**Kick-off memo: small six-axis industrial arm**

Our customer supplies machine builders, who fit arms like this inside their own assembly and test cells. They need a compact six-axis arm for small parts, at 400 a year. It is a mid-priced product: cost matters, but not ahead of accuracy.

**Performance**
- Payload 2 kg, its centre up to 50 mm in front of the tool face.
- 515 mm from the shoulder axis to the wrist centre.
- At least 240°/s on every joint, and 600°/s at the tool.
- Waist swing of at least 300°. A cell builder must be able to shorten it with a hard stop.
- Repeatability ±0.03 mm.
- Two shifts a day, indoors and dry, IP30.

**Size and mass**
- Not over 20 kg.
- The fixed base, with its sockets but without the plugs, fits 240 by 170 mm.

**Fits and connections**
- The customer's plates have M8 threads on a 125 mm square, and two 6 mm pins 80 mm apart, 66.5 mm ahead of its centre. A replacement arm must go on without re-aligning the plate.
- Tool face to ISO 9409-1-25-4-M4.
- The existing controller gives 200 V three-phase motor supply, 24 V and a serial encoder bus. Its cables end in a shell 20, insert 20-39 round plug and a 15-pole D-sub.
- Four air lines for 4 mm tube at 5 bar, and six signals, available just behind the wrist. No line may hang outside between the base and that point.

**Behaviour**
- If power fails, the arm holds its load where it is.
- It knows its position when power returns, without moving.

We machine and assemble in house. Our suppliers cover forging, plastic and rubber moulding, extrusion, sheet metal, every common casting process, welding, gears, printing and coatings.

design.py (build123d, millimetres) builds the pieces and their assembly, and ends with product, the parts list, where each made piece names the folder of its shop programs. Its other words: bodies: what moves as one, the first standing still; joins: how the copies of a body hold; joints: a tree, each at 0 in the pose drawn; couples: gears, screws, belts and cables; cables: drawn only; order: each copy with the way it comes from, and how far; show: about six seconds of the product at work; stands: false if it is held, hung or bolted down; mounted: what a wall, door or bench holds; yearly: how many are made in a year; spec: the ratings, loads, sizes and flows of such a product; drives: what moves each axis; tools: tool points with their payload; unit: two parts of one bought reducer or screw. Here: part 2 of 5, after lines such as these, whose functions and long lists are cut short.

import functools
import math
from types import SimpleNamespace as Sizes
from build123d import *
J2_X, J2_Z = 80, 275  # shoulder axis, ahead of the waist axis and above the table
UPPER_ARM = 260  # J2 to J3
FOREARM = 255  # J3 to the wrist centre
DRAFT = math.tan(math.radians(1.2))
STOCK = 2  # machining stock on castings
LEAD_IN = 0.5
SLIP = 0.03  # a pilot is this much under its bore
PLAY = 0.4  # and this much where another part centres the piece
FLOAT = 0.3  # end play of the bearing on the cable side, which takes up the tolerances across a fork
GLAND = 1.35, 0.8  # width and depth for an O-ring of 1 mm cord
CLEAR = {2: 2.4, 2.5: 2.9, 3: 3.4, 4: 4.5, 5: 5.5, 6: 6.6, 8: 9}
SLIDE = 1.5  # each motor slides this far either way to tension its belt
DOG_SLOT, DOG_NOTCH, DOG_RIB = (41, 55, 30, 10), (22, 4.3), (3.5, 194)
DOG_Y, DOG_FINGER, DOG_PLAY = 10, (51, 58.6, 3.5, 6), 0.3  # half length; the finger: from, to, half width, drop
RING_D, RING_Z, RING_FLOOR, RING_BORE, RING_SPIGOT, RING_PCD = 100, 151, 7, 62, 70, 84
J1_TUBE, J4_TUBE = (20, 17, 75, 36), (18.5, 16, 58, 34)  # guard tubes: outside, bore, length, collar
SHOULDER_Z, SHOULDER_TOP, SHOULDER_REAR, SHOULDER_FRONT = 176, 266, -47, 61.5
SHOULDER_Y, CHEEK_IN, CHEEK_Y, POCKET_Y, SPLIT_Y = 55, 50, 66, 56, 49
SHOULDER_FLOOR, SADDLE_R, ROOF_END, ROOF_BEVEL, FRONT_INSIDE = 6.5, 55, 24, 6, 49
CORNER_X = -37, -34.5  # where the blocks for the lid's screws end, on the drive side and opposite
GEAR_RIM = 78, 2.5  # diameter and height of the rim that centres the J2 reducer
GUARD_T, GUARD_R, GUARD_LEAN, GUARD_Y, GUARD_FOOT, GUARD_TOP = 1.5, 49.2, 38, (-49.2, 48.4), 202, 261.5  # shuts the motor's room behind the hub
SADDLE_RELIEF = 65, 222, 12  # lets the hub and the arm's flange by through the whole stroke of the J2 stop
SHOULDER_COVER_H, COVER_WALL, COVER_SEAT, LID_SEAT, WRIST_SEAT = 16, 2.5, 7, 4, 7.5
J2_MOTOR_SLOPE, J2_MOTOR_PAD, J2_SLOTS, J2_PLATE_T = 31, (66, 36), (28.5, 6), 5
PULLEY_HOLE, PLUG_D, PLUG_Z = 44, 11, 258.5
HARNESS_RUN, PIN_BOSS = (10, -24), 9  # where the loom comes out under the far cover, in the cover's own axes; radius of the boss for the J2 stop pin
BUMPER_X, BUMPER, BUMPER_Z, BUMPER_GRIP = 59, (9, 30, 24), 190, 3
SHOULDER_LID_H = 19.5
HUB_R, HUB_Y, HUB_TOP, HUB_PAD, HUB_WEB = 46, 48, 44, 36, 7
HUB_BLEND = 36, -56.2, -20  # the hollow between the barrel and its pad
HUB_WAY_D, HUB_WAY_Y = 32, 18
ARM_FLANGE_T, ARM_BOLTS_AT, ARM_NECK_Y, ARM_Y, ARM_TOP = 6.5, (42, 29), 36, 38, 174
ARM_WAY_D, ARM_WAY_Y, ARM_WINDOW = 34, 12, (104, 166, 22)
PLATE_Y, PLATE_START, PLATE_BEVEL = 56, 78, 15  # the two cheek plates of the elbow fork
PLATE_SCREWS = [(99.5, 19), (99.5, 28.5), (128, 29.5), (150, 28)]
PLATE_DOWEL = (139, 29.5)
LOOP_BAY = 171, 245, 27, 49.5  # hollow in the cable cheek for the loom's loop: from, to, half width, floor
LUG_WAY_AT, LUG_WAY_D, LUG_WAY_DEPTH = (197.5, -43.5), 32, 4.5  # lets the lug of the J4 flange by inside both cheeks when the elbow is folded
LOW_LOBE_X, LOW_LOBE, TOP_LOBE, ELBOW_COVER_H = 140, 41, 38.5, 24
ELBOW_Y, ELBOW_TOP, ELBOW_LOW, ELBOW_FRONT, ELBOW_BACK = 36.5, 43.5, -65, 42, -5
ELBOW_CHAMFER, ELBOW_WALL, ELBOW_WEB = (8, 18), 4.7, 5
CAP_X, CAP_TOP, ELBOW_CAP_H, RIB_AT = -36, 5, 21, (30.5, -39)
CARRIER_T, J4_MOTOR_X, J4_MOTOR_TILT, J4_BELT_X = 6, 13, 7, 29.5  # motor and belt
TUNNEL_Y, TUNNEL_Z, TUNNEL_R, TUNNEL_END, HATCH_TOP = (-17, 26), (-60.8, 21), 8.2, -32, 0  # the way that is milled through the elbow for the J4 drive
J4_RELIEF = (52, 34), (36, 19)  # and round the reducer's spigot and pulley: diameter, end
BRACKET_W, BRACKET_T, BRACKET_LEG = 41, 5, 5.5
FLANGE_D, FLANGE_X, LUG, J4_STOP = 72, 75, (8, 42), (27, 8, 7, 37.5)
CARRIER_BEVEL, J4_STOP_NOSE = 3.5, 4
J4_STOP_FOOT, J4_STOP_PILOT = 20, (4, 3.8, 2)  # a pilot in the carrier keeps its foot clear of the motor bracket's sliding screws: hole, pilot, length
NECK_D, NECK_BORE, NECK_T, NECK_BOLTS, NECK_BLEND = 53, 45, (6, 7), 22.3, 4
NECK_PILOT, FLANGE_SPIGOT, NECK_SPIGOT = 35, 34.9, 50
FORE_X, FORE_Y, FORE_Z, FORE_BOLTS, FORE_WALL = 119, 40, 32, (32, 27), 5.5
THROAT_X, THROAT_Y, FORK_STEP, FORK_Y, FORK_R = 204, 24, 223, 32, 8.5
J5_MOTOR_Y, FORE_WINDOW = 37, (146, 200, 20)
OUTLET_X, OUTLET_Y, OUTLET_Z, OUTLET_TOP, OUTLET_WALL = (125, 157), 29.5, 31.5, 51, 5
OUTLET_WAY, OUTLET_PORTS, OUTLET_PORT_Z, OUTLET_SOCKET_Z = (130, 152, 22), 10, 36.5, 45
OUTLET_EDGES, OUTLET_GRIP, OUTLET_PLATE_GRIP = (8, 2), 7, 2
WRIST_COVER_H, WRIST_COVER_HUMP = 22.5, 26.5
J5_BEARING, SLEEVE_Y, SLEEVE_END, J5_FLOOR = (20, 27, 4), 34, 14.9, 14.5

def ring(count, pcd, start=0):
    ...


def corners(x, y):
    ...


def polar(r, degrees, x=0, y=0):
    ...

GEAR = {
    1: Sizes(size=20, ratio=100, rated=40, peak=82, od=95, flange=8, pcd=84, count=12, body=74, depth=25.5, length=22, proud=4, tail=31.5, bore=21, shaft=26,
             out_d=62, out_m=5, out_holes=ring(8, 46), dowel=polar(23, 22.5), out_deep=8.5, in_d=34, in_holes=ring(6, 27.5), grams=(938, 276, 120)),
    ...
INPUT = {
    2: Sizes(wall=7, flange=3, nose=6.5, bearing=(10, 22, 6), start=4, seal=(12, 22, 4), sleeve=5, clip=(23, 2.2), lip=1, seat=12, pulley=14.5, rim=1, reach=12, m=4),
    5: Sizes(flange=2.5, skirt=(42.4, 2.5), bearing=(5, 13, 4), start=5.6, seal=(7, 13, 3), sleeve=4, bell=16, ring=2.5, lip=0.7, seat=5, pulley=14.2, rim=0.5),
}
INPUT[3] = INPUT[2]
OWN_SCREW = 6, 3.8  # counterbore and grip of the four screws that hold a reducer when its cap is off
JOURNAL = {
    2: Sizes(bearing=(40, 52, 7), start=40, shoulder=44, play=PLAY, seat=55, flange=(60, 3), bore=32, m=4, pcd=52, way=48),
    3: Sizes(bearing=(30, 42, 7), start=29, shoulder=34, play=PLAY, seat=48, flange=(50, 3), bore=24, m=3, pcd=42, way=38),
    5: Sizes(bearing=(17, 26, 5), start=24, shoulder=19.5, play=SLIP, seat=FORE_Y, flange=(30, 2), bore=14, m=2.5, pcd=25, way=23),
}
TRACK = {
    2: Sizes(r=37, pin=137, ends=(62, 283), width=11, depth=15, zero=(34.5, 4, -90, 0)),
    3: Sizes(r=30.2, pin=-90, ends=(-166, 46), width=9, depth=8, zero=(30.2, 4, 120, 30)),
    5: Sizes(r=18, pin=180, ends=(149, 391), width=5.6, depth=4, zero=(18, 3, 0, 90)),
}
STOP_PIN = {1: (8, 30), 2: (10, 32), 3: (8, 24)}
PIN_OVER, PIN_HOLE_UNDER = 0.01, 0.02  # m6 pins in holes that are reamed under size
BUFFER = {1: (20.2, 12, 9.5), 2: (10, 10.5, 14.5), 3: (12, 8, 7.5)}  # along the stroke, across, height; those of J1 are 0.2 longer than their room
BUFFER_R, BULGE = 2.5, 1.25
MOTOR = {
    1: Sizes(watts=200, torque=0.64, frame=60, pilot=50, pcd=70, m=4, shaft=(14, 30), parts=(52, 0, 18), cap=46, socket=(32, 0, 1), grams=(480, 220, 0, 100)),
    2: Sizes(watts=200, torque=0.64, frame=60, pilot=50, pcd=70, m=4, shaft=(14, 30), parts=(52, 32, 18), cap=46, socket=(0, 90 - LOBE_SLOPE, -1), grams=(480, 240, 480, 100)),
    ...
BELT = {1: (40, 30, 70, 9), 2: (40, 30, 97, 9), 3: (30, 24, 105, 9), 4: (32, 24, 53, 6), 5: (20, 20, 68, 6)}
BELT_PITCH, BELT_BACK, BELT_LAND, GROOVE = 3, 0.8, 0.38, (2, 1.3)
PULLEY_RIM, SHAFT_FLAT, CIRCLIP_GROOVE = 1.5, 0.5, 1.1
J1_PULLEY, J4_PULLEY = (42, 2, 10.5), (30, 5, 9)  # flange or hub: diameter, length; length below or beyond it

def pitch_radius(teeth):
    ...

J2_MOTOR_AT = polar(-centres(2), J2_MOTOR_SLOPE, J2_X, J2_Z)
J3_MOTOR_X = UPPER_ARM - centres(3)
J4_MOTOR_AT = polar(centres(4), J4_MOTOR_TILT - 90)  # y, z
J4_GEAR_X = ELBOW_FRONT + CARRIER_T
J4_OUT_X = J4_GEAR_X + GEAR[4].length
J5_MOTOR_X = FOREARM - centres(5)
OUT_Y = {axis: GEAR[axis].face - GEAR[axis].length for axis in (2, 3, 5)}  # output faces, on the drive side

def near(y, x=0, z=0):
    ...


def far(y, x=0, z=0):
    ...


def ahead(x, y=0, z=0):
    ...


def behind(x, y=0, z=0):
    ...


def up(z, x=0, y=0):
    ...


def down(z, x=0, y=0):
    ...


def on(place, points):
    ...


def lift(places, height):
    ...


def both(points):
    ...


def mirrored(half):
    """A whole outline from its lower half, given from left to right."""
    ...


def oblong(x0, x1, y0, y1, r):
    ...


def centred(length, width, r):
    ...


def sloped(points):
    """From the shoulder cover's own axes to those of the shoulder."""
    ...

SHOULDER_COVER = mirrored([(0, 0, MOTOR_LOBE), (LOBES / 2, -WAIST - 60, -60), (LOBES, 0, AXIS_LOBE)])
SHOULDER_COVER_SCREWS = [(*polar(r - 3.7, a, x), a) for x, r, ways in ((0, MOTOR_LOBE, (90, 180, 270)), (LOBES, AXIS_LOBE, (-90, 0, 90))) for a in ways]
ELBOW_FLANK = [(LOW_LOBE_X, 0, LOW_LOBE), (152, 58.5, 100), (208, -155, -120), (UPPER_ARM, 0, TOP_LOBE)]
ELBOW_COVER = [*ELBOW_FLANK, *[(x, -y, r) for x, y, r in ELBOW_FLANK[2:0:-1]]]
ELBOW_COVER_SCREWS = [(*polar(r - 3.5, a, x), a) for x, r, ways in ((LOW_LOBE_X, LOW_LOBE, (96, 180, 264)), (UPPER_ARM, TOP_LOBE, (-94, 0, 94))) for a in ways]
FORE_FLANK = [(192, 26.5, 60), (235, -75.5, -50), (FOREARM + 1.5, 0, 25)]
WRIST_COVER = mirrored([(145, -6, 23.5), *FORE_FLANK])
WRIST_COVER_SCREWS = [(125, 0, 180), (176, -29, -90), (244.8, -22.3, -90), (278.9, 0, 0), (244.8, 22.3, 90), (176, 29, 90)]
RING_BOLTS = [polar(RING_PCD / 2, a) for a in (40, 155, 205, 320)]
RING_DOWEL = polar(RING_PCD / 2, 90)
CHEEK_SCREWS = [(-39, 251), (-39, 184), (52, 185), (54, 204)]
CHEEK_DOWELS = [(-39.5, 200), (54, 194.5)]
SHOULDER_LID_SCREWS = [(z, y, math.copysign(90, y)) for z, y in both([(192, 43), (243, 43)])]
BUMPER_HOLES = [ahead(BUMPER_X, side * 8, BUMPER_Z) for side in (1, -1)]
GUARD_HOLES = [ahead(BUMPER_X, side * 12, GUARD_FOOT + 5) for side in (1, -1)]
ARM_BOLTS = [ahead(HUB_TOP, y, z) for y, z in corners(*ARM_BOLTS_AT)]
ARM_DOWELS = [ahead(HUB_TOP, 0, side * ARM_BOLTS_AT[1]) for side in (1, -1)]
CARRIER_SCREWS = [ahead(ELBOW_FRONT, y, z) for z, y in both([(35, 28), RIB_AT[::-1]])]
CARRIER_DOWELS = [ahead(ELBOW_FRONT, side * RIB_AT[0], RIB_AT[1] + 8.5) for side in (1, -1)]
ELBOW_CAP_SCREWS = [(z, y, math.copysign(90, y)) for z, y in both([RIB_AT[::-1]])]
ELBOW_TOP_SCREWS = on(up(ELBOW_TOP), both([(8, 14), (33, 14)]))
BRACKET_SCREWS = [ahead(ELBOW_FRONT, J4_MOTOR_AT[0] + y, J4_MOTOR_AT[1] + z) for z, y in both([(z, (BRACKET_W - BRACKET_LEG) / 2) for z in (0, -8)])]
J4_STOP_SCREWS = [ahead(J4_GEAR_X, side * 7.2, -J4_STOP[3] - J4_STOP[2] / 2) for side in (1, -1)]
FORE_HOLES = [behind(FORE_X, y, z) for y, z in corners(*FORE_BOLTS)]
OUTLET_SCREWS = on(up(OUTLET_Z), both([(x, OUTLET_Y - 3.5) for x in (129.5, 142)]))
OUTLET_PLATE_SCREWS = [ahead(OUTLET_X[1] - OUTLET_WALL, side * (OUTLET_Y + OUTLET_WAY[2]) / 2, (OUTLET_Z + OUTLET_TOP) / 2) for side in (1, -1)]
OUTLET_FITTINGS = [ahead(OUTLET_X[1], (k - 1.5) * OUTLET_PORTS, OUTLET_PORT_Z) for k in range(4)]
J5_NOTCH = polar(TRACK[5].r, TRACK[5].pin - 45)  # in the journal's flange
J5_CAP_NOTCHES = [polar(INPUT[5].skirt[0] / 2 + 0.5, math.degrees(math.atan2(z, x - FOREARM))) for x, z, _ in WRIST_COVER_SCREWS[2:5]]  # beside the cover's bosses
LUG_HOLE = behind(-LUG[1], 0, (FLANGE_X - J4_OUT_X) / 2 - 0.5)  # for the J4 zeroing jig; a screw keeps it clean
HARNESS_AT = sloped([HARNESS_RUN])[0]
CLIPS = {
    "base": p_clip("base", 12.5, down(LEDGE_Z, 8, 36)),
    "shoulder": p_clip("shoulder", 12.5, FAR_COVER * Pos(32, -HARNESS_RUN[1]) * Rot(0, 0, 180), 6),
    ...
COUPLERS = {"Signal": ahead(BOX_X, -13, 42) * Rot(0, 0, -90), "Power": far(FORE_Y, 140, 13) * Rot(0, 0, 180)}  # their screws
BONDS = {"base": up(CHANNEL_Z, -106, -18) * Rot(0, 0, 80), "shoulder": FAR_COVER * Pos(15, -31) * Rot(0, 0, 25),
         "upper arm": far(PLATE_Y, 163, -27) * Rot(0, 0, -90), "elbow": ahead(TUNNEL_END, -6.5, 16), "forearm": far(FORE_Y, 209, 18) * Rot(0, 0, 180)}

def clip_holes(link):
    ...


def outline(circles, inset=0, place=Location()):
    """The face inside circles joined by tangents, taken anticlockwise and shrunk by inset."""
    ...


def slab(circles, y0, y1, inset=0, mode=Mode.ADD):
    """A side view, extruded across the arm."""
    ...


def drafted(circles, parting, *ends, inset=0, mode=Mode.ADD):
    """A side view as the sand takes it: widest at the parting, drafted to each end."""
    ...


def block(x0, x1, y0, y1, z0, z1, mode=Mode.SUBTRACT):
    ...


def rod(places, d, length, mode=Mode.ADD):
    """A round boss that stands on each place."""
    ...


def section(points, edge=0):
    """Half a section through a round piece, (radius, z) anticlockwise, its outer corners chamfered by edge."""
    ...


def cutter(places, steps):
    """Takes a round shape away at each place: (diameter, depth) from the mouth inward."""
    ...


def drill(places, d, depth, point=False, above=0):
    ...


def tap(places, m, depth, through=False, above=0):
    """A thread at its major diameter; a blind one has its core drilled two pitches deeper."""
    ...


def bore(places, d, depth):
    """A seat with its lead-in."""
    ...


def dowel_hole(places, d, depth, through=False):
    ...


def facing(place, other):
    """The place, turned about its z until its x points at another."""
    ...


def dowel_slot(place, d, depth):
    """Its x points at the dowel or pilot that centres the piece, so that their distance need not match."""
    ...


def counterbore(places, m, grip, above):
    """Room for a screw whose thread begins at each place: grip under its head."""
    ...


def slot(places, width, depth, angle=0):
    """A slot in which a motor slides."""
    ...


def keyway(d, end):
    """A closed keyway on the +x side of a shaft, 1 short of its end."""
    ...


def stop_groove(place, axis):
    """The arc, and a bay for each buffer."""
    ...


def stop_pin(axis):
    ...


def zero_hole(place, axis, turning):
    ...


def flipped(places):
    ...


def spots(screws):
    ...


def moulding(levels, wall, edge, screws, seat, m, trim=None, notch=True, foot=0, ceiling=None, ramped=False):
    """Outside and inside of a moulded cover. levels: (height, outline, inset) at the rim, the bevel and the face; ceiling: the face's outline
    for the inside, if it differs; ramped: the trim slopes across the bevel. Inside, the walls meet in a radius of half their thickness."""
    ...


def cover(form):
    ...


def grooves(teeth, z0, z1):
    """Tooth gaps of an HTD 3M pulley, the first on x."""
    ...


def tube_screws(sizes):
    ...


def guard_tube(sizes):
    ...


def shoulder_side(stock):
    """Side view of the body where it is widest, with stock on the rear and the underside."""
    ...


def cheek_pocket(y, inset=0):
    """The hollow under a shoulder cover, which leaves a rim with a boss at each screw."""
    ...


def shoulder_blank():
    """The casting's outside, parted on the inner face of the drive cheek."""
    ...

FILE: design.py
@functools.cache
def shoulder_room():
    (x, z), floor, end = J2_MOTOR_AT, SHOULDER_Z + SHOULDER_FLOOR - 0.5, SPLIT_Y + 8
    with BuildPart() as room:
        slab([(SHOULDER_REAR - 8, floor + 3, 3), (FRONT_INSIDE - 3, floor + 3, 3), (FRONT_INSIDE - 3, 256.5, 3), (-21, 239.5, 20), (SHOULDER_REAR - 8, 246, 3)], -CHEEK_IN, end)
        slab([(J2_X, J2_Z, SADDLE_R)], -CHEEK_IN, end)  # too close to the hub for a finger
        slab([SADDLE_RELIEF], -CHEEK_IN, end)
        mouth = [(ROOF_END, 250), (60, 250), (60, J2_Z), (ROOF_END - ROOF_BEVEL - J2_Z + SHOULDER_TOP, J2_Z), (ROOF_END, SHOULDER_TOP - ROOF_BEVEL)]
        extrude(Face(Wire.make_polygon([(a, -CHEEK_IN, b) for a, b in mouth])), end + CHEEK_IN, (0, 1, 0))
        for front, y0, y1 in zip(CORNER_X, (-CHEEK_IN, 36), (-36, end)):  # corner blocks for the lid and the cable cheek
            slab(oblong(-70, front, 170, 205, 3), y0, y1, mode=Mode.SUBTRACT)
            slab(oblong(-70, front, 237, 270, 3), y0, y1, mode=Mode.SUBTRACT)
        (back, _, half, _), (wall, top) = DOG_SLOT, DOG_RIB
        slab(oblong(back - wall, FRONT_INSIDE + 6, 170, top, 3), -half - wall, half + wall, mode=Mode.SUBTRACT)
        rod([far(33, *CHEEK_SCREWS[2])], 11, end, Mode.SUBTRACT)
        rod(on(up(SHOULDER_Z), RING_BOLTS[1:3]), 13, SHOULDER_FLOOR + 1.5, Mode.SUBTRACT)
        rod(on(up(SHOULDER_Z), RING_BOLTS[::3]), 11.6, SHOULDER_FLOOR + 1.5, Mode.SUBTRACT)
        drafted([(J2_X, J2_Z, GEAR_RIM[0] / 2)], -CHEEK_IN, STOCK + GEAR_RIM[1] - GEAR[2].face, mode=Mode.SUBTRACT)
        rod([far(STOCK - GEAR[2].face, J2_X, J2_Z)], GEAR[2].od - 2 * STOCK, 10)
        slab(oblong(x - J2_MOTOR_PAD[0] / 2, x + J2_MOTOR_PAD[0] / 2, z - J2_MOTOR_PAD[1] / 2, z + J2_MOTOR_PAD[1] / 2, 8), -CHEEK_IN, STOCK - GEAR[2].face, mode=Mode.SUBTRACT)
        rod([up(SHOULDER_Z - 8)], RING_SPIGOT - 2 * STOCK, 20)
        rod([near(40, J2_X, J2_Z)], GEAR[2].pilot - 2 * STOCK, 30)
        rod([near(40, x, z)], PULLEY_HOLE - 2 * STOCK, 30)
    return room.part


def own_holes(axis):
    return GEAR[axis].holes[1::3]


def cap_holes(axis):
    return [at for at in GEAR[axis].holes if axis == 5 or at not in own_holes(axis)]


def cap_seat(place, axis):
    """The way for an input cap, which the reducer centres, with the gland that seals it and the reducer's screw holes."""
    gear, wall, (wide, deep), (head, grip) = GEAR[axis], INPUT[axis].wall, GLAND, OWN_SCREW
    cutter([place], [(gear.pilot + 2 * wide, 0), (gear.pilot + 2 * wide, deep), (gear.pilot + PLAY, deep), (gear.pilot + PLAY, wall)])
    drill(on(place, gear.holes), CLEAR[gear.m], wall)
    drill(on(place, own_holes(axis)), head, wall - grip)


SHOULDER_SLOT = facing(flipped([up(SHOULDER_Z, *RING_DOWEL)])[0], up(SHOULDER_Z))


def make_shoulder():
    gear, (x, z) = GEAR[2], J2_MOTOR_AT
    axis, motor = near(POCKET_Y, J2_X, J2_Z), near(POCKET_Y, x, z)
    with BuildPart() as shoulder:
        add(shoulder_blank())
        add(shoulder_room(), mode=Mode.SUBTRACT)
        block(-100, 200, -100, 100, 150, SHOULDER_Z)
        block(-100, SHOULDER_REAR, -100, 100, 150, 350)
        block(-100, 200, SPLIT_Y, 100, 150, 350)
        block(-100, 200, -100, -CHEEK_Y, 150, 350)
        extrude(cheek_pocket(-POCKET_Y), 20, (0, -1, 0), mode=Mode.SUBTRACT)
        rim = far(GEAR_RIM[1] - gear.face, J2_X, J2_Z)
        rod([rim], GEAR_RIM[0] + 1, STOCK + 1, Mode.SUBTRACT)
        bore([rim], gear.od + SLIP, GEAR_RIM[1])
        slab(oblong(x - J2_MOTOR_PAD[0] / 2, x + J2_MOTOR_PAD[0] / 2, z - J2_MOTOR_PAD[1] / 2, z + J2_MOTOR_PAD[1] / 2, 8), -gear.face, STOCK - gear.face, -0.5, Mode.SUBTRACT)
        rod(on(up(SHOULDER_Z + SHOULDER_FLOOR), RING_BOLTS[1:3]), 13.4, 1.5, Mode.SUBTRACT)
        rod(on(up(SHOULDER_Z + SHOULDER_FLOOR), RING_BOLTS[::3]), 12, DOG_RIB[1] - SHOULDER_Z, Mode.SUBTRACT)
        extrude(outline(oblong(-22, 30, -BUMPER[1] / 2 - 4, BUMPER[1] / 2 + 4, 5.5), 0, ahead(BUMPER_X, 0, BUMPER_Z)), 5, mode=Mode.SUBTRACT)
        bore([down(SHOULDER_Z)], RING_SPIGOT, SHOULDER_FLOOR)
        cap_seat(axis, 2)
        drill([motor], PULLEY_HOLE, INPUT[2].wall)
        slot(on(motor, corners(*J2_SLOTS)), CLEAR[4], INPUT[2].wall, J2_MOTOR_SLOPE)
        drill(on(down(SHOULDER_Z), RING_BOLTS), CLEAR[6], SHOULDER_FLOOR)
        dowel_slot(SHOULDER_SLOT, 4, SHOULDER_FLOOR)
        drill(on(up(SHOULDER_TOP), RING_BOLTS[1:3]), PLUG_D, 17)  # the driver's way to the rear bolts
        tap([near(CHEEK_Y, *at) for at in spots(sloped(SHOULDER_COVER_SCREWS))], 3, 6.5)
        tap([far(SPLIT_Y, *at) for at in CHEEK_SCREWS], 4, 8.5)
        dowel_hole([far(SPLIT_Y, *at) for at in CHEEK_DOWELS], 4, 6)
        tap(on(behind(SHOULDER_REAR), spots(SHOULDER_LID_SCREWS)), 3, 7.5)
        tap(BUMPER_HOLES, 4, 8.5)
        drill(GUARD_HOLES, CLEAR[3], BUMPER_X - FRONT_INSIDE)
        (back, front, half, deep), (notch, step) = DOG_SLOT, DOG_NOTCH
        extrude(outline(oblong(back, front, -half, half, 3.2), 0, up(SHOULDER_Z)), deep, mode=Mode.SUBTRACT)
        block(front - 1, SHOULDER_FRONT + 1, -notch, notch, SHOULDER_Z, SHOULDER_Z + step)
    return shoulder.part


CHEEK_SLOT = facing(*[far(SHOULDER_Y, *at) for at in CHEEK_DOWELS])


def make_shoulder_cheek():
    journal, inset = JOURNAL[2], (SPLIT_Y + CHEEK_IN) * DRAFT
    raised = outline(sloped(SHOULDER_COVER), -0.5)
    pin = far(CHEEK_Y, J2_X, J2_Z) * Pos(*stop_pin(2))
    with BuildSketch() as flange:
        add([outline(shoulder_side(inset), inset), raised])
        for at in ((SHOULDER_FRONT - inset, 218), (-16, SHOULDER_TOP - inset)):
            fillet(flange.vertices().sort_by_distance(at)[0], 8.5)
    with BuildPart() as cheek:
        extrude(flange.sketch.face().moved(near(-SPLIT_Y)), SHOULDER_Y - SPLIT_Y, (0, 1, 0))
        slab(sloped(SHOULDER_COVER), SPLIT_Y, CHEEK_Y, -0.5)
        extrude(cheek_pocket(journal.seat), 20, (0, 1, 0), mode=Mode.SUBTRACT)
        rod(flipped([pin]), 2 * PIN_BOSS, CHEEK_Y - SPLIT_Y)
        drill([far(CHEEK_Y, J2_X, J2_Z)], journal.flange[0] + 1, CHEEK_Y - journal.seat)
        slab([(*J2_MOTOR_AT, 26), (HARNESS_AT[0] + 2, HARNESS_AT[1] - 3, 9)], SPLIT_Y, journal.seat, mode=Mode.SUBTRACT)
        bore([far(journal.seat, J2_X, J2_Z)], journal.shoulder, journal.seat - SPLIT_Y)
        tap(on(far(journal.seat, J2_X, J2_Z), ring(4, journal.pcd)), journal.m, journal.seat - SPLIT_Y, through=True)
        tap([BONDS["shoulder"], *clip_holes("shoulder")], 4, journal.seat - SPLIT_Y, through=True)
        dowel_hole([pin], STOP_PIN[2][0] - PIN_HOLE_UNDER, CHEEK_Y - SPLIT_Y, through=True)
        dowel_hole(zero_hole(far(journal.seat, J2_X, J2_Z), 2, False), TRACK[2].zero[1], journal.seat - SPLIT_Y, through=True)
        tap([far(CHEEK_Y, *at) for at in spots(sloped(SHOULDER_COVER_SCREWS))], 3, 6.5)
        counterbore([far(SPLIT_Y, *at) for at in CHEEK_SCREWS], 4, 3, SHOULDER_Y - SPLIT_Y - 3)
        dowel_hole([far(SHOULDER_Y, *CHEEK_DOWELS[1])], 4, SHOULDER_Y - SPLIT_Y, through=True)
        dowel_slot(CHEEK_SLOT, 4, SHOULDER_Y - SPLIT_Y)
    return cheek.part


@functools.cache
def shoulder_cover_form():
    levels = [(0, SHOULDER_COVER, 0), (9, SHOULDER_COVER, 0.4), (SHOULDER_COVER_H, SHOULDER_COVER, 6.5)]
    return moulding(levels, COVER_WALL, 2.5, SHOULDER_COVER_SCREWS, COVER_SEAT, 3)


def make_shoulder_cover():
    return cover(shoulder_cover_form())


@functools.cache
def shoulder_lid_form():
    rim, face = oblong(SHOULDER_Z + 0.5, 257, -SHOULDER_Y + 0.5, SHOULDER_Y - 0.5, 6), oblong(192, 251, -38, 38, 6)
    return moulding([(0, rim, 0), (8, rim, 0.4), (SHOULDER_LID_H, face, 0)], COVER_WALL, 4, SHOULDER_LID_SCREWS, LID_SEAT, 3)


def make_shoulder_lid():
    return cover(shoulder_lid_form())


def make_j2_motor_plate():
    motor = MOTOR[2]
    ear, (x, y) = polar(motor.pcd / 2, 45)[0], J2_SLOTS
    with BuildPart() as plate:
        extrude(outline(mirrored([(-x, -y, 4), (-ear, -ear, 4.5), (ear, -ear, 4.5), (x, -y, 4)])), J2_PLATE_T)
        drill([up(J2_PLATE_T)], motor.pilot + 0.3, J2_PLATE_T)
        tap(on(up(J2_PLATE_T), ring(4, motor.pcd, 45) + corners(*J2_SLOTS)), 4, J2_PLATE_T, through=True)
    return plate.part


def guard_sizes():
    """Height of the bend's middle above the guard's foot, and the straight length beyond the bend; its inner radius is the thickness."""
    lean, r = math.radians(GUARD_LEAN), 2 * GUARD_T
    z = J2_Z - (GUARD_R + r - (J2_X - FRONT_INSIDE + r) * math.cos(lean)) / math.sin(lean)
    return z - GUARD_FOOT, (GUARD_TOP - z - r * math.sin(lean)) / math.cos(lean)


def make_shoulder_guard():
    """From its foot, on the inside of the shoulder's front wall."""
    (foot, blade), (y0, y1) = guard_sizes(), GUARD_Y
    with BuildPart() as guard:
        with BuildSketch(Plane.XZ.offset(-y1)) as profile:
            with BuildLine() as middle:
                upright = Line((-GUARD_T / 2, 0), (-GUARD_T / 2, foot))
                bend = JernArc(upright @ 1, upright % 1, 1.5 * GUARD_T, GUARD_LEAN)
                PolarLine(bend @ 1, blade, 90 + GUARD_LEAN)
            trace(middle.line, GUARD_T)
        extrude(profile.sketch, y1 - y0)
        tap([ahead(0, p.position.Y, p.position.Z - GUARD_FOOT) for p in GUARD_HOLES], 3, GUARD_T, through=True)
    return guard.part


def make_j2_stop():
    """A urethane pad, 95 Shore A; the screw heads lie deep enough for it to give."""
    thick, wide, high = BUMPER
    with BuildPart() as stop:
        extrude(outline(oblong(-high / 2, high / 2, -wide / 2, wide / 2, 2)), thick)
        counterbore([up(0, 0, p.position.Y) for p in BUMPER_HOLES], 4, BUMPER_GRIP, thick - BUMPER_GRIP)
    return stop.part


def make_j1_stop_dog():
    """From the face that slides on the waist ring; quenched and tempered bar."""
    (back, front, _, deep), (root, tip, half, drop) = DOG_SLOT, DOG_FINGER
    with BuildPart() as dog:
        block(back + DOG_PLAY, front - DOG_PLAY, -DOG_Y, DOG_Y, 0, deep - DOG_PLAY, Mode.ADD)
        block(root, tip, -DOG_Y, DOG_Y, 0, DOG_NOTCH[1] - DOG_PLAY, Mode.ADD)
        block(root, tip, -half, half, -drop, 0, Mode.ADD)
    return dog.part


def buffer(axis):
    """Urethane, 95 Shore A; that of J2 is 60 Shore D."""
    length, wide, high = BUFFER[axis]
    with BuildPart() as pad:
        extrude(outline(centred(length, wide, BUFFER_R)), high)
    return pad.part


def make_j1_buffer():
    return buffer(1)


def make_j2_buffer():
    return buffer(2)


def make_j3_buffer():
    return buffer(3)


def bearing_back(axis):
    cap = INPUT[axis]
    return (GEAR[5].mouth if axis == 5 else cap.start - cap.bearing[2]) - cap.sleeve - cap.bearing[2]


def cap_section(axis):
    """From the reducer's seat; the pulley lies toward -z. Bearings and seal stand between the lip and a DIN 472 groove."""
    gear, cap = GEAR[axis], INPUT[axis]
    seat, pilot, rim, back, outer = cap.bearing[1] / 2, (gear.pilot - SLIP) / 2, gear.od / 2 - 0.5, bearing_back(axis), -cap.wall - cap.flange
    groove = [(seat, cap.start + CIRCLIP_GROOVE), (cap.clip[0] / 2, cap.start + CIRCLIP_GROOVE), (cap.clip[0] / 2, cap.start), (seat, cap.start)]
    return section([(seat - 1.2, back - cap.lip), (seat + 3, back - cap.lip), (seat + 3, outer), (rim - 0.4, outer), (rim, outer + 0.4), (rim, -cap.wall),
                    (pilot, -cap.wall), (pilot, gear.spigot - 0.4), (pilot - 0.4, gear.spigot), (seat + 2, gear.spigot), (seat + 2, cap.nose),
                    (seat + 0.3, cap.nose), (seat, cap.nose - 0.3), *groove, (seat, back), (seat - 1.2, back)])


def input_cap(axis):
    gear, cap = GEAR[axis], INPUT[axis]
    with BuildPart() as part:
        revolve(cap_section(axis), Axis.Z)
        drill(on(up(-cap.wall), cap_holes(axis)), CLEAR[gear.m], cap.flange)
    return part.part


def make_j2_input_cap():
    return input_cap(2)


def make_j3_input_cap():
    return input_cap(3)


def j5_cap_section():
    """From the circular spline's seat; the pulley lies toward -z."""
    gear, cap, back = GEAR[5], INPUT[5], bearing_back(5)
    seat, pilot, rim, face = cap.bearing[1] / 2, (gear.od + SLIP) / 2, cap.skirt[0] / 2, gear.mouth
    return section([(seat - 1, back - cap.lip), (seat + 3, back - cap.lip), (seat + 3, face - cap.flange), (rim, face - cap.flange), (rim, face + cap.skirt[1]),
                    (pilot, face + cap.skirt[1]), (pilot, face), (gear.way / 2, face), (gear.way / 2, face - 0.5), (seat, face - 0.5), (seat, back), (seat - 1, back)], 0.3)


def make_j5_input_cap():
    with BuildPart() as part:
        revolve(j5_cap_section(), Axis.Z)
        drill(on(up(GEAR[5].mouth), GEAR[5].holes), CLEAR[GEAR[5].m], INPUT[5].flange)
        drill(on(up(0), J5_CAP_NOTCHES), 7.5, INPUT[5].flange - GEAR[5].mouth)
    return part.part


def j5_sleeve_section():
    """From the face that bears on the cheek."""
    rim, eye, seat, length = GEAR[5].od / 2, GEAR[5].way / 2, J5_BEARING[1] / 2, SLEEVE_Y - SLEEVE_END
    step = length - J5_BEARING[2]
    return section([(eye, 0), (rim, 0), (rim, length), (seat, length), (seat, step), (seat - 0.8, step), (seat - 0.8, step - 2), (eye, step - 2)], 0.3)


def make_j5_bearing_sleeve():
    with BuildPart() as sleeve:
        revolve(j5_sleeve_section(), Axis.Z)
        tap(on(down(0), GEAR[5].holes), GEAR[5].m, 9.5)
    return sleeve.part


def j5_clamp_section():
    """From the face that bears on the flexspline: a pilot toward +z, and the pin for the input shaft's bearing toward -z."""
    (outside, thick, eye), cap = GEAR[5].boss, INPUT[5]
    pin, pilot, tip = cap.bearing[0] / 2, (eye - SLIP) / 2, cap.start + thick - GEAR[5].length
    step = tip + cap.bearing[2] + FLOAT
    return section([(0, tip), (pin, tip), (pin, step), (pin + 1, step), (pin + 1, -cap.ring), (outside / 2, -cap.ring), (outside / 2, 0), (pilot, 0), (pilot, thick + 2.5),
                    (0, thick + 2.5)], 0.3)


def make_j5_clamp_ring():
    with BuildPart() as clamp:
        revolve(j5_clamp_section(), Axis.Z)
        drill(on(up(0), GEAR[5].out_holes), CLEAR[GEAR[5].out_m], INPUT[5].ring)
    return clamp.part


def pulley_width(axis):
    return BELT[axis][3] + 2 * INPUT[axis].rim


def shaft_end(axis):
    return -INPUT[axis].pulley - pulley_width(axis) - 0.5


def shaft_section(axis):
    cap, back, end = INPUT[axis], bearing_back(axis), shaft_end(axis)
    seat, journal = (cap.seat - 0.02) / 2, cap.bearing[0] / 2
    return section([(0, end), (seat, end), (seat, back), (journal, back), (journal, cap.reach), (0, cap.reach)], 0.3)


def make_input_shaft():  # J2 and J3
    """An end screw draws the wave generator, both bearings and the seal's sleeve against its shoulder; a key and a flat carry the torque."""
    cap = INPUT[2]
    with BuildPart() as shaft:
        revolve(shaft_section(2), Axis.Z)
        keyway(cap.seat, shaft_end(2))
        block(cap.bearing[0] / 2 - SHAFT_FLAT, 10, -10, 10, cap.start + 0.5, 20)
        tap([up(cap.reach)], cap.m, 2 * cap.m + 1)
    return shaft.part


def j5_shaft_section():
    cap, end, back = INPUT[5], shaft_end(5), GEAR[5].hub[1]
    stem, seat, mouth = (cap.seat - 0.01) / 2, cap.bearing[1] / 2, cap.start + cap.bearing[2]
    return section([(0, end), (stem, end), (stem, back), (cap.bell / 2, back), (cap.bell / 2, mouth), (seat, mouth), (seat, cap.start), (seat - 1, cap.start),
                    (seat - 1, cap.start - 0.4), (0, cap.start - 0.4)], 0.3)


J5_FLATS, J5_FLAT_L = (1, -INPUT[5].pulley - pulley_width(5) / 2), 4.6  # for the set screws of the wave generator and the pulley


def make_j5_input_shaft():
    with BuildPart() as shaft:
        revolve(j5_shaft_section(), Axis.Z)
        for z in J5_FLATS:
            block(INPUT[5].seat / 2 - SHAFT_FLAT, 10, -10, 10, z - J5_FLAT_L / 2, z + J5_FLAT_L / 2)
    return shaft.part


def journal_section(axis):
    """From under the flange; the bearing lies toward -z."""
    size = JOURNAL[axis]
    tip, seat, pilot, eye = size.start - size.seat, size.bearing[0] / 2, (size.shoulder - size.play) / 2, size.bore / 2
    rim, thick = size.flange[0] / 2, size.flange[1]
    step = tip + size.bearing[2] + FLOAT
    return section([(eye + 1, tip), (seat, tip), (seat, step), (pilot, step), (pilot, 0), (rim, 0), (rim, thick), (eye + 2, thick), (eye, thick - 2), (eye, tip + 1)], 0.4)


def journal(axis):
    size = JOURNAL[axis]
    with BuildPart() as part:
        revolve(journal_section(axis), Axis.Z)
        drill(on(up(size.flange[1]), ring(4, size.pcd)), CLEAR[size.m], size.flange[1])
        if axis == 5:  # room for the stop screw's head
            drill([up(size.flange[1], *J5_NOTCH)], CAP_HEAD[5][0] + 1, size.flange[1])
    return part.part


def make_j2_journal():
    return journal(2)


def make_j3_journal():
    return journal(3)


def make_j5_journal():
    return journal(5)


# ---------------------------------------------------------------- upper arm
def far_seat(axis, half, depth):
    """The bearing seat on the cable side, and the way behind it."""
    size = JOURNAL[axis]
    bore([far(half)], size.bearing[1], half - size.start)
    drill([far(half)], size.way, depth)


def joint_seats(axis, half, web):
    """The reducer's pocket, pilot and bolt circle on the drive side, and the bearing seat opposite."""
    gear = GEAR[axis]
    drill([near(half)], gear.od + 2, half - OUT_Y[axis] - 1.2)
    cutter([near(OUT_Y[axis] + 1.2)], [(gear.out_d + 0.6, 0), (gear.out_d + SLIP, 0.3), (gear.out_d + SLIP, 1.2)])
    drill(on(near(OUT_Y[axis]), gear.out_holes), CLEAR[gear.out_m], web)
    far_seat(axis, half, half + OUT_Y[axis] - web)


@functools.cache
def hub_blank():
    with BuildPart() as blank:
        drafted(mirrored([(0, 0, HUB_R), HUB_BLEND, (HUB_TOP + STOCK - 5, 5 - HUB_PAD, 5)]), 0, -HUB_Y - STOCK, HUB_Y + STOCK, inset=-0.9)
    return blank.part


@functools.cache
def hub_room():
    pocket, web = GEAR[2].od / 2 + 1 - STOCK, OUT_Y[2] - HUB_WEB - STOCK
    way, wide, end = JOURNAL[2].way / 2 - STOCK, 36, HUB_Y - TRACK[2].depth - 5
    with BuildPart() as room:
        with BuildSketch(Plane.XY) as half:
            Polygon((0, -HUB_Y - 6), (pocket, -HUB_Y - 6), (pocket, -OUT_Y[2] - 3.2), (10, -OUT_Y[2] - 3.2), (10, -web), (wide, -web), (wide, end),
                    (way, end), (way, HUB_Y + 6), (0, HUB_Y + 6), align=None)
            fillet([v for v in half.vertices() if v.X == wide], 5)
        revolve(axis=Axis.Y)
        rod([ahead(0, HUB_WAY_Y)], HUB_WAY_D, HUB_TOP + 8)
    return room.part


def make_arm_hub():
    with BuildPart() as hub:
        add(hub_blank())
        add(hub_room(), mode=Mode.SUBTRACT)
        block(-60, 60, -HUB_Y, HUB_Y, -60, 60, Mode.INTERSECT)
        block(HUB_TOP, 60, -60, 60, -60, 60)
        joint_seats(2, HUB_Y, HUB_WEB)
        drill([near(HUB_Y)], GEAR_RIM[0] + 3, GEAR_RIM[1])
        stop_groove(far(HUB_Y), 2)
        dowel_hole(zero_hole(far(HUB_Y), 2, True), TRACK[2].zero[1], 6)
        tap(ARM_BOLTS, 6, 13.5)
        dowel_hole(ARM_DOWELS, 5, 6)
    return hub.part


ARM_SIDE = [(52, -26, 9), (68, -95, -60), (114, 58, 99), (138, -17, 25), (ARM_TOP - 19, -14, 19), (ARM_TOP - 19, 14, 19), (138, 17, 25), (118, -18, 59), (68, 70, -40), (52, 22, 9)]
ARM_CROWN = [(0, 0), (14, 0.45), (26, 1.4), (34, 3.2), (ARM_Y + STOCK, 6)]  # across the arm: how far the front and back fall away


@functools.cache
def arm_blank():
    with BuildPart() as blank:
        loft([outline(ARM_SIDE, inset, near(y)) for y, inset in ARM_CROWN])
        mirror(about=Plane.XZ)
        drafted(oblong(HUB_TOP - STOCK - 1, HUB_TOP + ARM_FLANGE_T + STOCK + 1, -HUB_PAD - 1, HUB_PAD + 1, 3), 0, -HUB_Y, HUB_Y)
    return blank.part


@functools.cache
def arm_room():
    x0, x1, half = ARM_WINDOW
    with BuildPart() as room:
        slab(mirrored([(70, -9, 10), (112, -21, 11), (142, -17, 17), (x1 - 12, -13, 13)]), -24, 24)
        fillet(room.edges().group_by(Axis.Y)[0] + room.edges().group_by(Axis.Y)[-1], 4)
        slab(oblong(x0, x1, -half, half, 5), -ARM_Y - 8, ARM_Y + 8)
        rod([ahead(HUB_TOP - 8, ARM_WAY_Y)], ARM_WAY_D, 40)
    return room.part


ARM_SLOT, ARM_DOWEL_DEPTH, PLATE_DOWEL_DEPTH = facing(*flipped(ARM_DOWELS)), 4.5, 6.5


def make_upper_arm():
    seat = HUB_TOP + ARM_FLANGE_T
    with BuildPart() as arm:
        add(arm_blank())
        add(arm_room(), mode=Mode.SUBTRACT)
        block(0, HUB_TOP, -60, 60, -60, 60)
        for side, face in ((-1, near), (1, far)):
            block(seat, 200, side * ARM_Y, side * 60, -60, 60)
            block(seat, PLATE_START + 1, side * ARM_NECK_Y, side * 60, -60, 60)
            tap([face(ARM_Y, *at) for at in both(PLATE_SCREWS)], 4, 9.5)
            dowel_hole([face(ARM_Y, *at) for at in both([PLATE_DOWEL])], 4, 6)
        drill(flipped(ARM_BOLTS), CLEAR[6], ARM_FLANGE_T)
        dowel_hole(flipped(ARM_DOWELS[1:]), 5, ARM_DOWEL_DEPTH)
        dowel_slot(ARM_SLOT, 5, ARM_DOWEL_DEPTH)
    return arm.part


def plate_dowels(face):
    """The slot and the round hole in a cheek plate's inner face."""
    first, second = flipped([face(ARM_Y, *at) for at in both([PLATE_DOWEL])])
    return facing(first, second), second


def cheek_plate(face, side):
    """What the two plates of the elbow fork have in common."""
    thick = PLATE_Y - ARM_Y
    slab(mirrored([(PLATE_START + 6, -25.5, 6), (LOW_LOBE_X, -0.01, LOW_LOBE), *ELBOW_FLANK[1:]]), *sorted((side * ARM_Y, side * PLATE_Y)), -0.5)
    bevel = [(PLATE_START + PLATE_BEVEL, PLATE_Y), (PLATE_START - 2, PLATE_Y), (PLATE_START - 2, PLATE_Y - PLATE_BEVEL - 2)]
    extrude(Face(Wire.make_polygon([(x, side * y, -50) for x, y in bevel])), 100, (0, 0, 1), mode=Mode.SUBTRACT)
    drill(flipped([face(ARM_Y, *LUG_WAY_AT)]), LUG_WAY_D, LUG_WAY_DEPTH)
    counterbore([face(ARM_Y, *at) for at in both(PLATE_SCREWS)], 4, 12, thick - 12)
    dowel_slot(plate_dowels(face)[0], 4, PLATE_DOWEL_DEPTH)
    dowel_hole(plate_dowels(face)[1:], 4, PLATE_DOWEL_DEPTH)
    tap([face(PLATE_Y, *at) for at in spots(ELBOW_COVER_SCREWS)], 3, 6.5)

def make_drive_cheek():
    gear, motor, wall = GEAR[3], MOTOR[3], INPUT[3].wall
    axis, seat, half = near(PLATE_Y, UPPER_ARM), near(PLATE_Y, J3_MOTOR_X), motor.frame / 2 + 0.5
    with BuildPart() as cheek:
        cheek_plate(near, -1)
        bore([far(-ARM_Y, UPPER_ARM)], gear.od + SLIP, gear.face - ARM_Y)
        slab(oblong(J3_MOTOR_X - half - SLIDE, J3_MOTOR_X + half + SLIDE, -half, half, 4.2), -gear.face, -ARM_Y, mode=Mode.SUBTRACT)
        slab(oblong(170, 222, -24, 24, 8.5), -gear.face, -ARM_Y, mode=Mode.SUBTRACT)  # lightening
        cap_seat(axis, 3)
        slot([seat], motor.pilot + 0.2, wall)
        slot(on(seat, ring(4, motor.pcd, 45)), CLEAR[motor.m], wall)
    return cheek.part


def make_cable_cheek():
    size = JOURNAL[3]
    with BuildPart() as cheek:
        cheek_plate(far, 1)
        slab(oblong(107, 180, -20, 20, 12), ARM_Y, PLATE_Y, mode=Mode.SUBTRACT)
        x0, x1, half, floor = LOOP_BAY
        slab(oblong(x0, x1, -half, half, 18), floor, PLATE_Y, mode=Mode.SUBTRACT)
        drill([far(PLATE_Y, UPPER_ARM)], size.flange[0] + 2, PLATE_Y - size.seat)
        bore([far(size.seat, UPPER_ARM)], size.shoulder, size.seat - ARM_Y)
        tap(on(far(size.seat, UPPER_ARM), ring(4, size.pcd, 45)), size.m, size.seat - ARM_Y, through=True)
        tap([BONDS["upper arm"], *clip_holes("upper arm")], 4, 8)
        stop_groove(far(ARM_Y + TRACK[3].depth, UPPER_ARM), 3)
        dowel_hole(zero_hole(far(PLATE_Y, UPPER_ARM), 3, False), TRACK[3].zero[1], PLATE_Y - ARM_Y, through=True)
    return cheek.part


@functools.cache
def elbow_cover_form():
    levels = [(0, ELBOW_COVER, 0), (11, ELBOW_COVER, 0.5), (ELBOW_COVER_H, ELBOW_COVER, 13)]
    return moulding(levels, COVER_WALL, 2.5, ELBOW_COVER_SCREWS, COVER_SEAT, 3)


def make_elbow_cover():
    return cover(elbow_cover_form())


# ---------------------------------------------------------------- elbow
def elbow_chamfers(inset):
    wide, high = ELBOW_CHAMFER
    for side in (1, -1):
        wedge = [(ELBOW_Y - 1.5 * wide, ELBOW_LOW - high / 2), (ELBOW_Y + wide, ELBOW_LOW - high / 2), (ELBOW_Y + wide, ELBOW_LOW + 2 * high)]
        extrude(Face(Wire.make_polygon([(-70, side * (y - inset), z) for y, z in wedge])), 140, (1, 0, 0), mode=Mode.SUBTRACT)


def elbow_front(top):
    """The section of the elbow, as seen along the forearm: (height, across)."""
    wide, high = ELBOW_CHAMFER
    return mirrored([(ELBOW_LOW + 4, wide + 2.6 - ELBOW_Y, 4), (ELBOW_LOW + high + 0.8, 4 - ELBOW_Y, 4), (top - 4, 4 - ELBOW_Y, 4)])


@functools.cache
def elbow_blank():
    front, rear = ELBOW_FRONT + STOCK - 5, CAP_X - STOCK + 5
    with BuildPart() as blank:
        drafted([(rear, ELBOW_LOW + 5, 5), (front + 3, ELBOW_LOW + 5, 5), (front + 3, ELBOW_TOP - 5, 5), (ELBOW_BACK, 0, ELBOW_TOP)], 0, -ELBOW_Y, ELBOW_Y, inset=-0.7)
        fillet(blank.edges().group_by(Axis.Y)[0] + blank.edges().group_by(Axis.Y)[-1], 3.5)
        elbow_chamfers(0)
        step = oblong(-70, CAP_X - STOCK, -90, CAP_TOP - STOCK, 2)
        loft([outline(step, -abs(y) * DRAFT, near(y)) for y in (-40, 0, 40)], ruled=True, mode=Mode.SUBTRACT)
    return blank.part


@functools.cache
def elbow_room():
    inner, low, top, rear = ELBOW_Y - ELBOW_WALL, ELBOW_LOW + ELBOW_WALL, ELBOW_TOP - ELBOW_WALL, TUNNEL_END + STOCK
    rib, (web, side), pin = RIB_AT[0] - 4.5, TUNNEL_Y, ARM_Y + TRACK[3].depth - STOP_PIN[3][1]
    with BuildPart() as room:
        slab([(rear + 4, low + 4, 4), (ELBOW_FRONT + 10, low + 4, 4), (ELBOW_FRONT + 10, top - 4, 4), (-5, top - 24, 24), (rear + 8, TUNNEL_Z[1], 8)], -inner, inner)
        slab(oblong(CAP_X - 20, 0, low, HATCH_TOP, 2), -rib, rib)
        elbow_chamfers(ELBOW_WALL - 1)
        for y0, y1 in ((-40, -rib), (side - STOCK, 40)):
            block(-70, 70, y0, y1, RIB_AT[1] - 6, RIB_AT[1] + 13)
        block(rear, 70, web, side, low - 1, TUNNEL_Z[0] + STOCK)
        rod(lift(CARRIER_SCREWS[:2], -16), 11, 40, Mode.SUBTRACT)
        rod([near(-web - STOCK)], GEAR[3].od + 11, 30, Mode.SUBTRACT)
        rod([far(side - STOCK)], JOURNAL[3].bearing[1] + 10, 20, Mode.SUBTRACT)
        slab(oblong(-8, 8, TUNNEL_Z[1], ELBOW_TOP + 4, 3), pin, ELBOW_Y, mode=Mode.SUBTRACT)  # for the stop pin
        rod([near(OUT_Y[3] + 3.2)], GEAR[3].od + 2 - 2 * STOCK, 20)
        rod([near(0)], 16, 30)
        rod([far(0)], JOURNAL[3].way - 2 * STOCK, ELBOW_Y + 6)
    return room.part


def make_elbow_housing():
    with BuildPart() as elbow:
        add(elbow_blank())
        add(elbow_room(), mode=Mode.SUBTRACT)
        block(ELBOW_FRONT, 70, -50, 50, -80, 60)
        block(-70, CAP_X, -50, 50, -80, CAP_TOP)
        joint_seats(3, ELBOW_Y, ELBOW_WEB)
        extrude(outline(oblong(*TUNNEL_Z, *TUNNEL_Y, TUNNEL_R), 0, behind(ELBOW_FRONT)), ELBOW_FRONT - TUNNEL_END, mode=Mode.SUBTRACT)
        for d, end in J4_RELIEF:
            drill([ahead(ELBOW_FRONT)], d, ELBOW_FRONT - end)
        tap(CARRIER_SCREWS, 4, 8.5)
        dowel_hole(CARRIER_DOWELS, 3, 5)
        dowel_hole(on(far(ELBOW_Y), [stop_pin(3)]), STOP_PIN[3][0] - PIN_HOLE_UNDER, STOP_PIN[3][1], through=True)
        dowel_hole(zero_hole(far(ELBOW_Y), 3, True), TRACK[3].zero[1], ELBOW_WALL, through=True)
        tap([BONDS["elbow"], *clip_holes("elbow")], 4, 7.5)
        tap(on(behind(CAP_X), spots(ELBOW_CAP_SCREWS)), 3, 7.5)
        cutter(ELBOW_TOP_SCREWS, [(7, -2), (7, 0), (3, 0), (3, ELBOW_WALL + 1)])  # threads for a valve bracket
        for face in (near, far):
            tap([face(ELBOW_Y, x, z) for x, z in ((32.5, 28), (38, 21))], 3, ELBOW_WALL + 0.5, through=True)  # for the zeroing jig
    return elbow.part


@functools.cache
def elbow_cap_form():
    rim = elbow_front(CAP_TOP - 0.4)
    face, ceiling = (mirrored([(-44, -19, 4), (-36, -25, 4), (CAP_TOP - drop, -25, 4)]) for drop in (6.5, 7.5))  # the steep top wall keeps its thickness
    return moulding([(0, rim, 0), (11, rim, 0.4), (ELBOW_CAP_H, face, 0)], 2.2, 3, ELBOW_CAP_SCREWS, LID_SEAT, 3, ceiling=ceiling)


def make_elbow_cap():
    return cover(elbow_cap_form())


CARRIER_SLOT = facing(*lift(CARRIER_DOWELS, CARRIER_T))  # on the cable side


def make_j4_carrier():
    gear = GEAR[4]
    with BuildPart() as carrier:
        extrude(outline(elbow_front(ELBOW_TOP), 0, behind(J4_GEAR_X)), CARRIER_T)
        bevel = [(J4_GEAR_X - CARRIER_BEVEL, ELBOW_TOP), (J4_GEAR_X, ELBOW_TOP), (J4_GEAR_X, ELBOW_TOP - CARRIER_BEVEL)]
        extrude(Face(Wire.make_polygon([(x, -ELBOW_Y, z) for x, z in bevel])), 2 * ELBOW_Y, (0, 1, 0), mode=Mode.SUBTRACT)
        bore([ahead(J4_GEAR_X)], gear.pilot, CARRIER_T)
        drill(on(ahead(J4_GEAR_X), gear.holes), CLEAR[gear.m], CARRIER_T)
        counterbore(CARRIER_SCREWS, 4, 3, CARRIER_T - 3)
        dowel_hole(lift(CARRIER_DOWELS[1:], CARRIER_T), 3, CARRIER_T, through=True)
        dowel_slot(CARRIER_SLOT, 3, CARRIER_T)
        slot(lift(BRACKET_SCREWS, CARRIER_T), CLEAR[3], CARRIER_T)
        tap(J4_STOP_SCREWS, 3, CARRIER_T, through=True)
        drill([ahead(J4_GEAR_X, 0, J4_STOP_SCREWS[0].position.Z)], J4_STOP_PILOT[0], CARRIER_T)
    return carrier.part


def make_j4_motor_bracket():
    motor, seat, half, high = MOTOR[4], ahead(J4_MOTOR_X, *J4_MOTOR_AT), BRACKET_W / 2, ELBOW_FRONT - J4_MOTOR_X
    with BuildPart() as bracket:
        extrude(outline(oblong(-20, 20, -half, half, 5.2), 0, seat), BRACKET_T)
        for y in (-half, half - BRACKET_LEG):
            extrude(outline(oblong(-3.5, 11.5, y, y + BRACKET_LEG, 1), 0, seat), high)
        bore(flipped([seat]), motor.pilot + SLIP, BRACKET_T)
        drill(flipped(on(seat, ring(4, motor.pcd, 45))), CLEAR[motor.m], BRACKET_T)
        tap(BRACKET_SCREWS, 3, 7.5)
    return bracket.part


def j4_pulley_section():
    """From the hub's end."""
    (hub, length, face), tips, eye = J4_PULLEY, pitch_radius(BELT[4][0]) - BELT_LAND, GEAR[4].tail_d / 2 + 0.01
    return section([(eye, 0), (hub / 2 + 1, 0), (hub / 2 + 1, length), (tips, length), (tips, length + face), (eye, length + face)], 0.3)


J4_PULLEY_SCREWS = [Rot(0, 0, a) * ahead(GEAR[4].tail_d / 2, 0, J4_PULLEY[1] / 2) for a in (0, 90)]


def make_j4_pulley():
    with BuildPart() as pulley:
        revolve(j4_pulley_section(), Axis.Z)
        grooves(BELT[4][0], J4_PULLEY[1], J4_PULLEY[1] + J4_PULLEY[2])
        tap(J4_PULLEY_SCREWS, 3, 1, through=True, above=6)
    return pulley.part


def make_j4_guard_tube():
    return guard_tube(J4_TUBE)


def make_j4_stop():
    length, wide, high, _ = J4_STOP
    with BuildPart() as stop:
        with BuildSketch(Plane.YZ.offset(-high / 2)) as plan:
            with Locations((0, 2.5)):
                Rectangle(J4_STOP_FOOT, 5)
            with Locations((0, length / 2)):
                Rectangle(wide, length)
        extrude(amount=high)
        fillet(stop.edges().filter_by(Axis.Y).group_by(Axis.Z)[-1].sort_by(Axis.X)[-1], J4_STOP_NOSE)
        rod([down(0)], J4_STOP_PILOT[1], J4_STOP_PILOT[2])
        chamfer(stop.edges().group_by(Axis.Z)[0], LEAD_IN)
        drill([up(5, 0, p.position.Y) for p in J4_STOP_SCREWS], CLEAR[3], 5)
    return stop.part


# ---------------------------------------------------------------- forearm
def make_j4_flange():
    """From the reducer's output face; the lug that meets the J4 stop is on -x."""
    gear, thick, (wide, reach) = GEAR[4], FLANGE_X - J4_OUT_X, LUG
    with BuildSketch() as plan:
        Circle(FLANGE_D / 2)
        add(outline(oblong(-reach, -20, -wide / 2, wide / 2, 1.5)))
        fillet([v for v in plan.vertices() if -FLANGE_D / 2 < v.X < -20], 3.2)
    with BuildPart() as flange:
        extrude(plan.sketch.face().moved(up(-1.2)), thick + 1.2)
        revolve(section([(0, thick), (FLANGE_SPIGOT / 2, thick), (FLANGE_SPIGOT / 2, thick + 2), (0, thick + 2)], 0.4), Axis.Z)
        cutter([down(-1.2)], [(gear.out_d + 0.6, 0), (gear.out_d + SLIP, 0.3), (gear.out_d + SLIP, 1.2)])
        bore([up(thick + 2)], J4_TUBE[0] + 0.1, thick + 2)
        tap(on(up(thick + 2), tube_screws(J4_TUBE)), 3, 5.5)
        counterbore(on(up(0), gear.out_holes), gear.out_m, 3.5, thick - 3.5)
        tap(on(up(thick), corners(NECK_BOLTS, NECK_BOLTS)), 5, thick + 1.2, through=True)
        tap([LUG_HOLE], 3, 6.5)
    return flange.part


NECK_CORNER = 47  # radius over the corners of the neck's rectangular flange


def neck_section():
    """From the face that bears on the J4 flange."""
    length, pilot, eye, spigot, (rear, front) = FORE_X - FLANGE_X, NECK_PILOT / 2, NECK_BORE / 2, (NECK_SPIGOT - SLIP) / 2, NECK_T
    rim, tip = FLANGE_D / 2, length + 3
    half = section([(pilot, LEAD_IN), (pilot + LEAD_IN, 0), (rim - LEAD_IN, 0), (rim, LEAD_IN), (rim, rear), (NECK_D / 2, rear), (NECK_D / 2, length - front),
                    (NECK_CORNER, length - front), (NECK_CORNER, length), (spigot, length), (spigot, tip - LEAD_IN), (spigot - LEAD_IN, tip), (eye + LEAD_IN, tip),
                    (eye, tip - LEAD_IN), (eye, rear + eye - pilot), (pilot, rear)])
    return half.fillet_2d(NECK_BLEND, [v for v in half.vertices() if v.X == NECK_D / 2])


def make_neck():
    length = FORE_X - FLANGE_X
    with BuildPart() as neck:
        revolve(neck_section(), Axis.Z)
        with BuildSketch(Plane.XY.offset(length / 2)):
            Circle(NECK_CORNER + 1)
            Rectangle(2 * FORE_Z, 2 * FORE_Y - 4, mode=Mode.SUBTRACT)
        extrude(amount=length, mode=Mode.SUBTRACT)
        drill(on(down(0), corners(NECK_BOLTS, NECK_BOLTS)), CLEAR[5], NECK_T[0])
        drill(on(up(length), corners(*FORE_BOLTS[::-1])), CLEAR[5], NECK_T[1])
        drill(on(up(length), corners(NECK_BOLTS, NECK_BOLTS)), 9, length - NECK_T[0])  # the way for the rear screws, down to their seats
        drill([near(FLANGE_D / 2, 0, NECK_T[0] / 2)], 2.5, 4, point=True)
    return neck.part


FORE_SIDE = mirrored([(FORE_X - STOCK + 3, 3 - FORE_Z, 3), *FORE_FLANK])


def fork_gap(stock, reach):
    """The room for the wrist between the cheeks, seen from above."""
    face, r = FORK_Y - stock, FORK_R - stock
    half = [(THROAT_X + FORK_R, FORK_R - THROAT_Y, r), (FORK_STEP - 3, -THROAT_Y - 3, -3 - stock), (FORK_STEP + FORK_R, r - face, r), (FOREARM + reach, r - face, r)]
    return outline(mirrored(half), 0, up(-50))


@functools.cache
def forearm_blank():
    with BuildPart() as blank:
        drafted(FORE_SIDE, 0, -FORE_Y - STOCK, FORE_Y + STOCK, inset=-1)
    return blank.part


@functools.cache
def forearm_room():
    x0, x1, half = FORE_WINDOW
    with BuildPart() as room:
        extrude(outline(centred(2 * (FORE_Z - FORE_WALL), 2 * (FORE_Y - FORE_WALL), 14), 0, ahead(FORE_X + 8)), x1 - FORE_X - 8)
        rod(flipped(lift([CLIPS["forearm"].at], STOCK)), 11, 20, Mode.SUBTRACT)
        rod([ahead(FORE_X - 8)], NECK_BORE, 20)
        slab(oblong(x0, x1, -half, half, 6), 0, FORE_Y + 8)
        extrude(outline(oblong(*OUTLET_WAY[:2], -OUTLET_WAY[2], OUTLET_WAY[2], 3.2)), FORE_Z + 8)
        extrude(fork_gap(STOCK, 30), 100)
    return room.part


def make_forearm():
    gear, motor, size, wall = GEAR[5], MOTOR[5], JOURNAL[5], FORE_Y - J5_MOTOR_Y
    axis, seat, cheek = near(FORE_Y, FOREARM), near(FORE_Y, J5_MOTOR_X), FORE_Y - FORK_Y
    with BuildPart() as forearm:
        add(forearm_blank())
        add(forearm_room(), mode=Mode.SUBTRACT)
        block(FORE_X, 300, -FORE_Y, FORE_Y, -50, 50, Mode.INTERSECT)
        extrude(fork_gap(0, 40), 100, mode=Mode.SUBTRACT)
        extrude(outline(oblong(100, 176, -OUTLET_Y - 0.5, OUTLET_Y + 0.5, 6.5), 0, up(OUTLET_Z)), 10, mode=Mode.SUBTRACT)
        slab(oblong(J5_MOTOR_X - 16.5, J5_MOTOR_X + 16.5, -15.5, 15.5, 8.2), -J5_MOTOR_Y, -20, mode=Mode.SUBTRACT)
        bore([behind(FORE_X)], NECK_SPIGOT, 3.5)
        cutter([axis], [(gear.od + 0.6, 0), (gear.od + SLIP, 0.3), (gear.od + SLIP, FORE_Y - gear.face), (gear.way, FORE_Y - gear.face), (gear.way, cheek)])
        drill([far(-FORK_Y, FOREARM)], gear.od + SLIP, SLEEVE_Y - FORK_Y)
        drill(on(axis, gear.holes), CLEAR[gear.m], cheek)
        slot([seat], motor.pilot + 0.2, wall)
        slot(on(seat, ring(4, motor.pcd, 45)), CLEAR[motor.m] + 0.1, wall)
        bore([far(FORE_Y, FOREARM)], size.shoulder, cheek)
        tap(on(far(FORE_Y, FOREARM), ring(4, size.pcd, 45)), size.m, cheek, through=True)
        tap(on(far(FORE_Y, FOREARM), [stop_pin(5)]), 5, cheek, through=True)
        dowel_hole(zero_hole(far(FORE_Y, FOREARM), 5, False), TRACK[5].zero[1], cheek, through=True)
        tap([BONDS["forearm"], CLIPS["forearm pair"].at], 4, 8)
        rod([CLIPS["forearm"].at], 12, STOCK, Mode.SUBTRACT)
        tap([CLIPS["forearm"].at], 4, FORE_Y, through=True)
        tap([COUPLERS["Power"]], 3, 2 * FORE_WALL, through=True)
        tap(FORE_HOLES, 5, 10.5)
        tap(OUTLET_SCREWS, 2.5, 2 * FORE_WALL, through=True)
        for face in (near, far):
            tap([face(FORE_Y, *at) for at in spots(WRIST_COVER_SCREWS)], 2.5, 5.5)
            drill([face(FORE_Y, x, z) for x, z in ((123, 22.5), (128, 26.5))], 2.2, 3, point=True)  # for the zeroing jig
    return forearm.part


@functools.cache
def wrist_cover_form():
    def ramps(wall):
        crest = [(115, 4), (144, WRIST_COVER_HUMP + 0.3), (144, 30), (207, 30), (207, WRIST_COVER_HUMP + 0.3), (218, WRIST_COVER_H), (273, WRIST_COVER_H), (285, 7), (285, 40), (115, 40)]
        side = Face(Wire.make_polygon([(x, -50, z - wall * 1.05) for x, z in crest]))
        nose = [v for v in side.vertices() if abs(v.Z + wall * 1.05 - WRIST_COVER_H) < 0.01]  # both ends of the low step, round on the inside
        return Solid.extrude(side.fillet_2d(2 * wall, nose) if wall else side, (0, 100, 0))

    levels = [(0, WRIST_COVER, 0), (WRIST_COVER_H - 2, WRIST_COVER, 0.5), (WRIST_COVER_HUMP, WRIST_COVER, 3.5)]
    outside, hollow = moulding(levels, 2, 1.5, WRIST_COVER_SCREWS, WRIST_SEAT, 2.5, ramps, ramped=True)
    with BuildPart() as inside:
        add(hollow)
        loft([outline([(FOREARM, 0, GEAR[5].od / 2 + 0.3)], z * DRAFT, up(z)) for z in (0, 3.5)])  # room for the J5 circular spline
    return outside, inside.part


def make_wrist_cover():
    return cover(wrist_cover_form())


def make_outlet_block():
    (x0, x1), (way0, _, half) = OUTLET_X, OUTLET_WAY
    with BuildPart() as outlet:
        block(x0, x1 - OUTLET_WALL, -OUTLET_Y, OUTLET_Y, OUTLET_Z, OUTLET_TOP, Mode.ADD)
        fillet(outlet.edges().filter_by(Axis.Y).group_by(Axis.Z)[-1].sort_by(Axis.X)[0], OUTLET_EDGES[0])
        extrude(outline(oblong(way0, x1, -half, half, 3.2), 0, up(OUTLET_Z)), OUTLET_TOP - OUTLET_Z - 2.5, mode=Mode.SUBTRACT)
        for x, y, _ in (place.position for place in OUTLET_SCREWS):
            extrude(outline([(x, y, 2.7), (x, 2 * y, 2.7)], 0, up(OUTLET_Z + OUTLET_GRIP)), 20, mode=Mode.SUBTRACT)
        drill(lift(OUTLET_SCREWS, OUTLET_GRIP), CLEAR[2.5], OUTLET_GRIP)
        tap(OUTLET_PLATE_SCREWS, 2.5, 5)
    return outlet.part


def make_outlet_plate():
    front = OUTLET_X[1]
    with BuildPart() as plate:
        block(front - OUTLET_WALL, front, -OUTLET_Y, OUTLET_Y, OUTLET_Z, OUTLET_TOP, Mode.ADD)
        fillet(plate.edges().filter_by(Axis.Y).group_by(Axis.Z)[-1].sort_by(Axis.X)[-1], OUTLET_EDGES[1])
        drill(OUTLET_FITTINGS, CLEAR[5], OUTLET_WALL)
        drill([ahead(front, 0, OUTLET_SOCKET_Z)], 6.2, OUTLET_WALL)
        counterbore(OUTLET_PLATE_SCREWS, 2.5, OUTLET_PLATE_GRIP, OUTLET_WALL - OUTLET_PLATE_GRIP)
    return plate.part
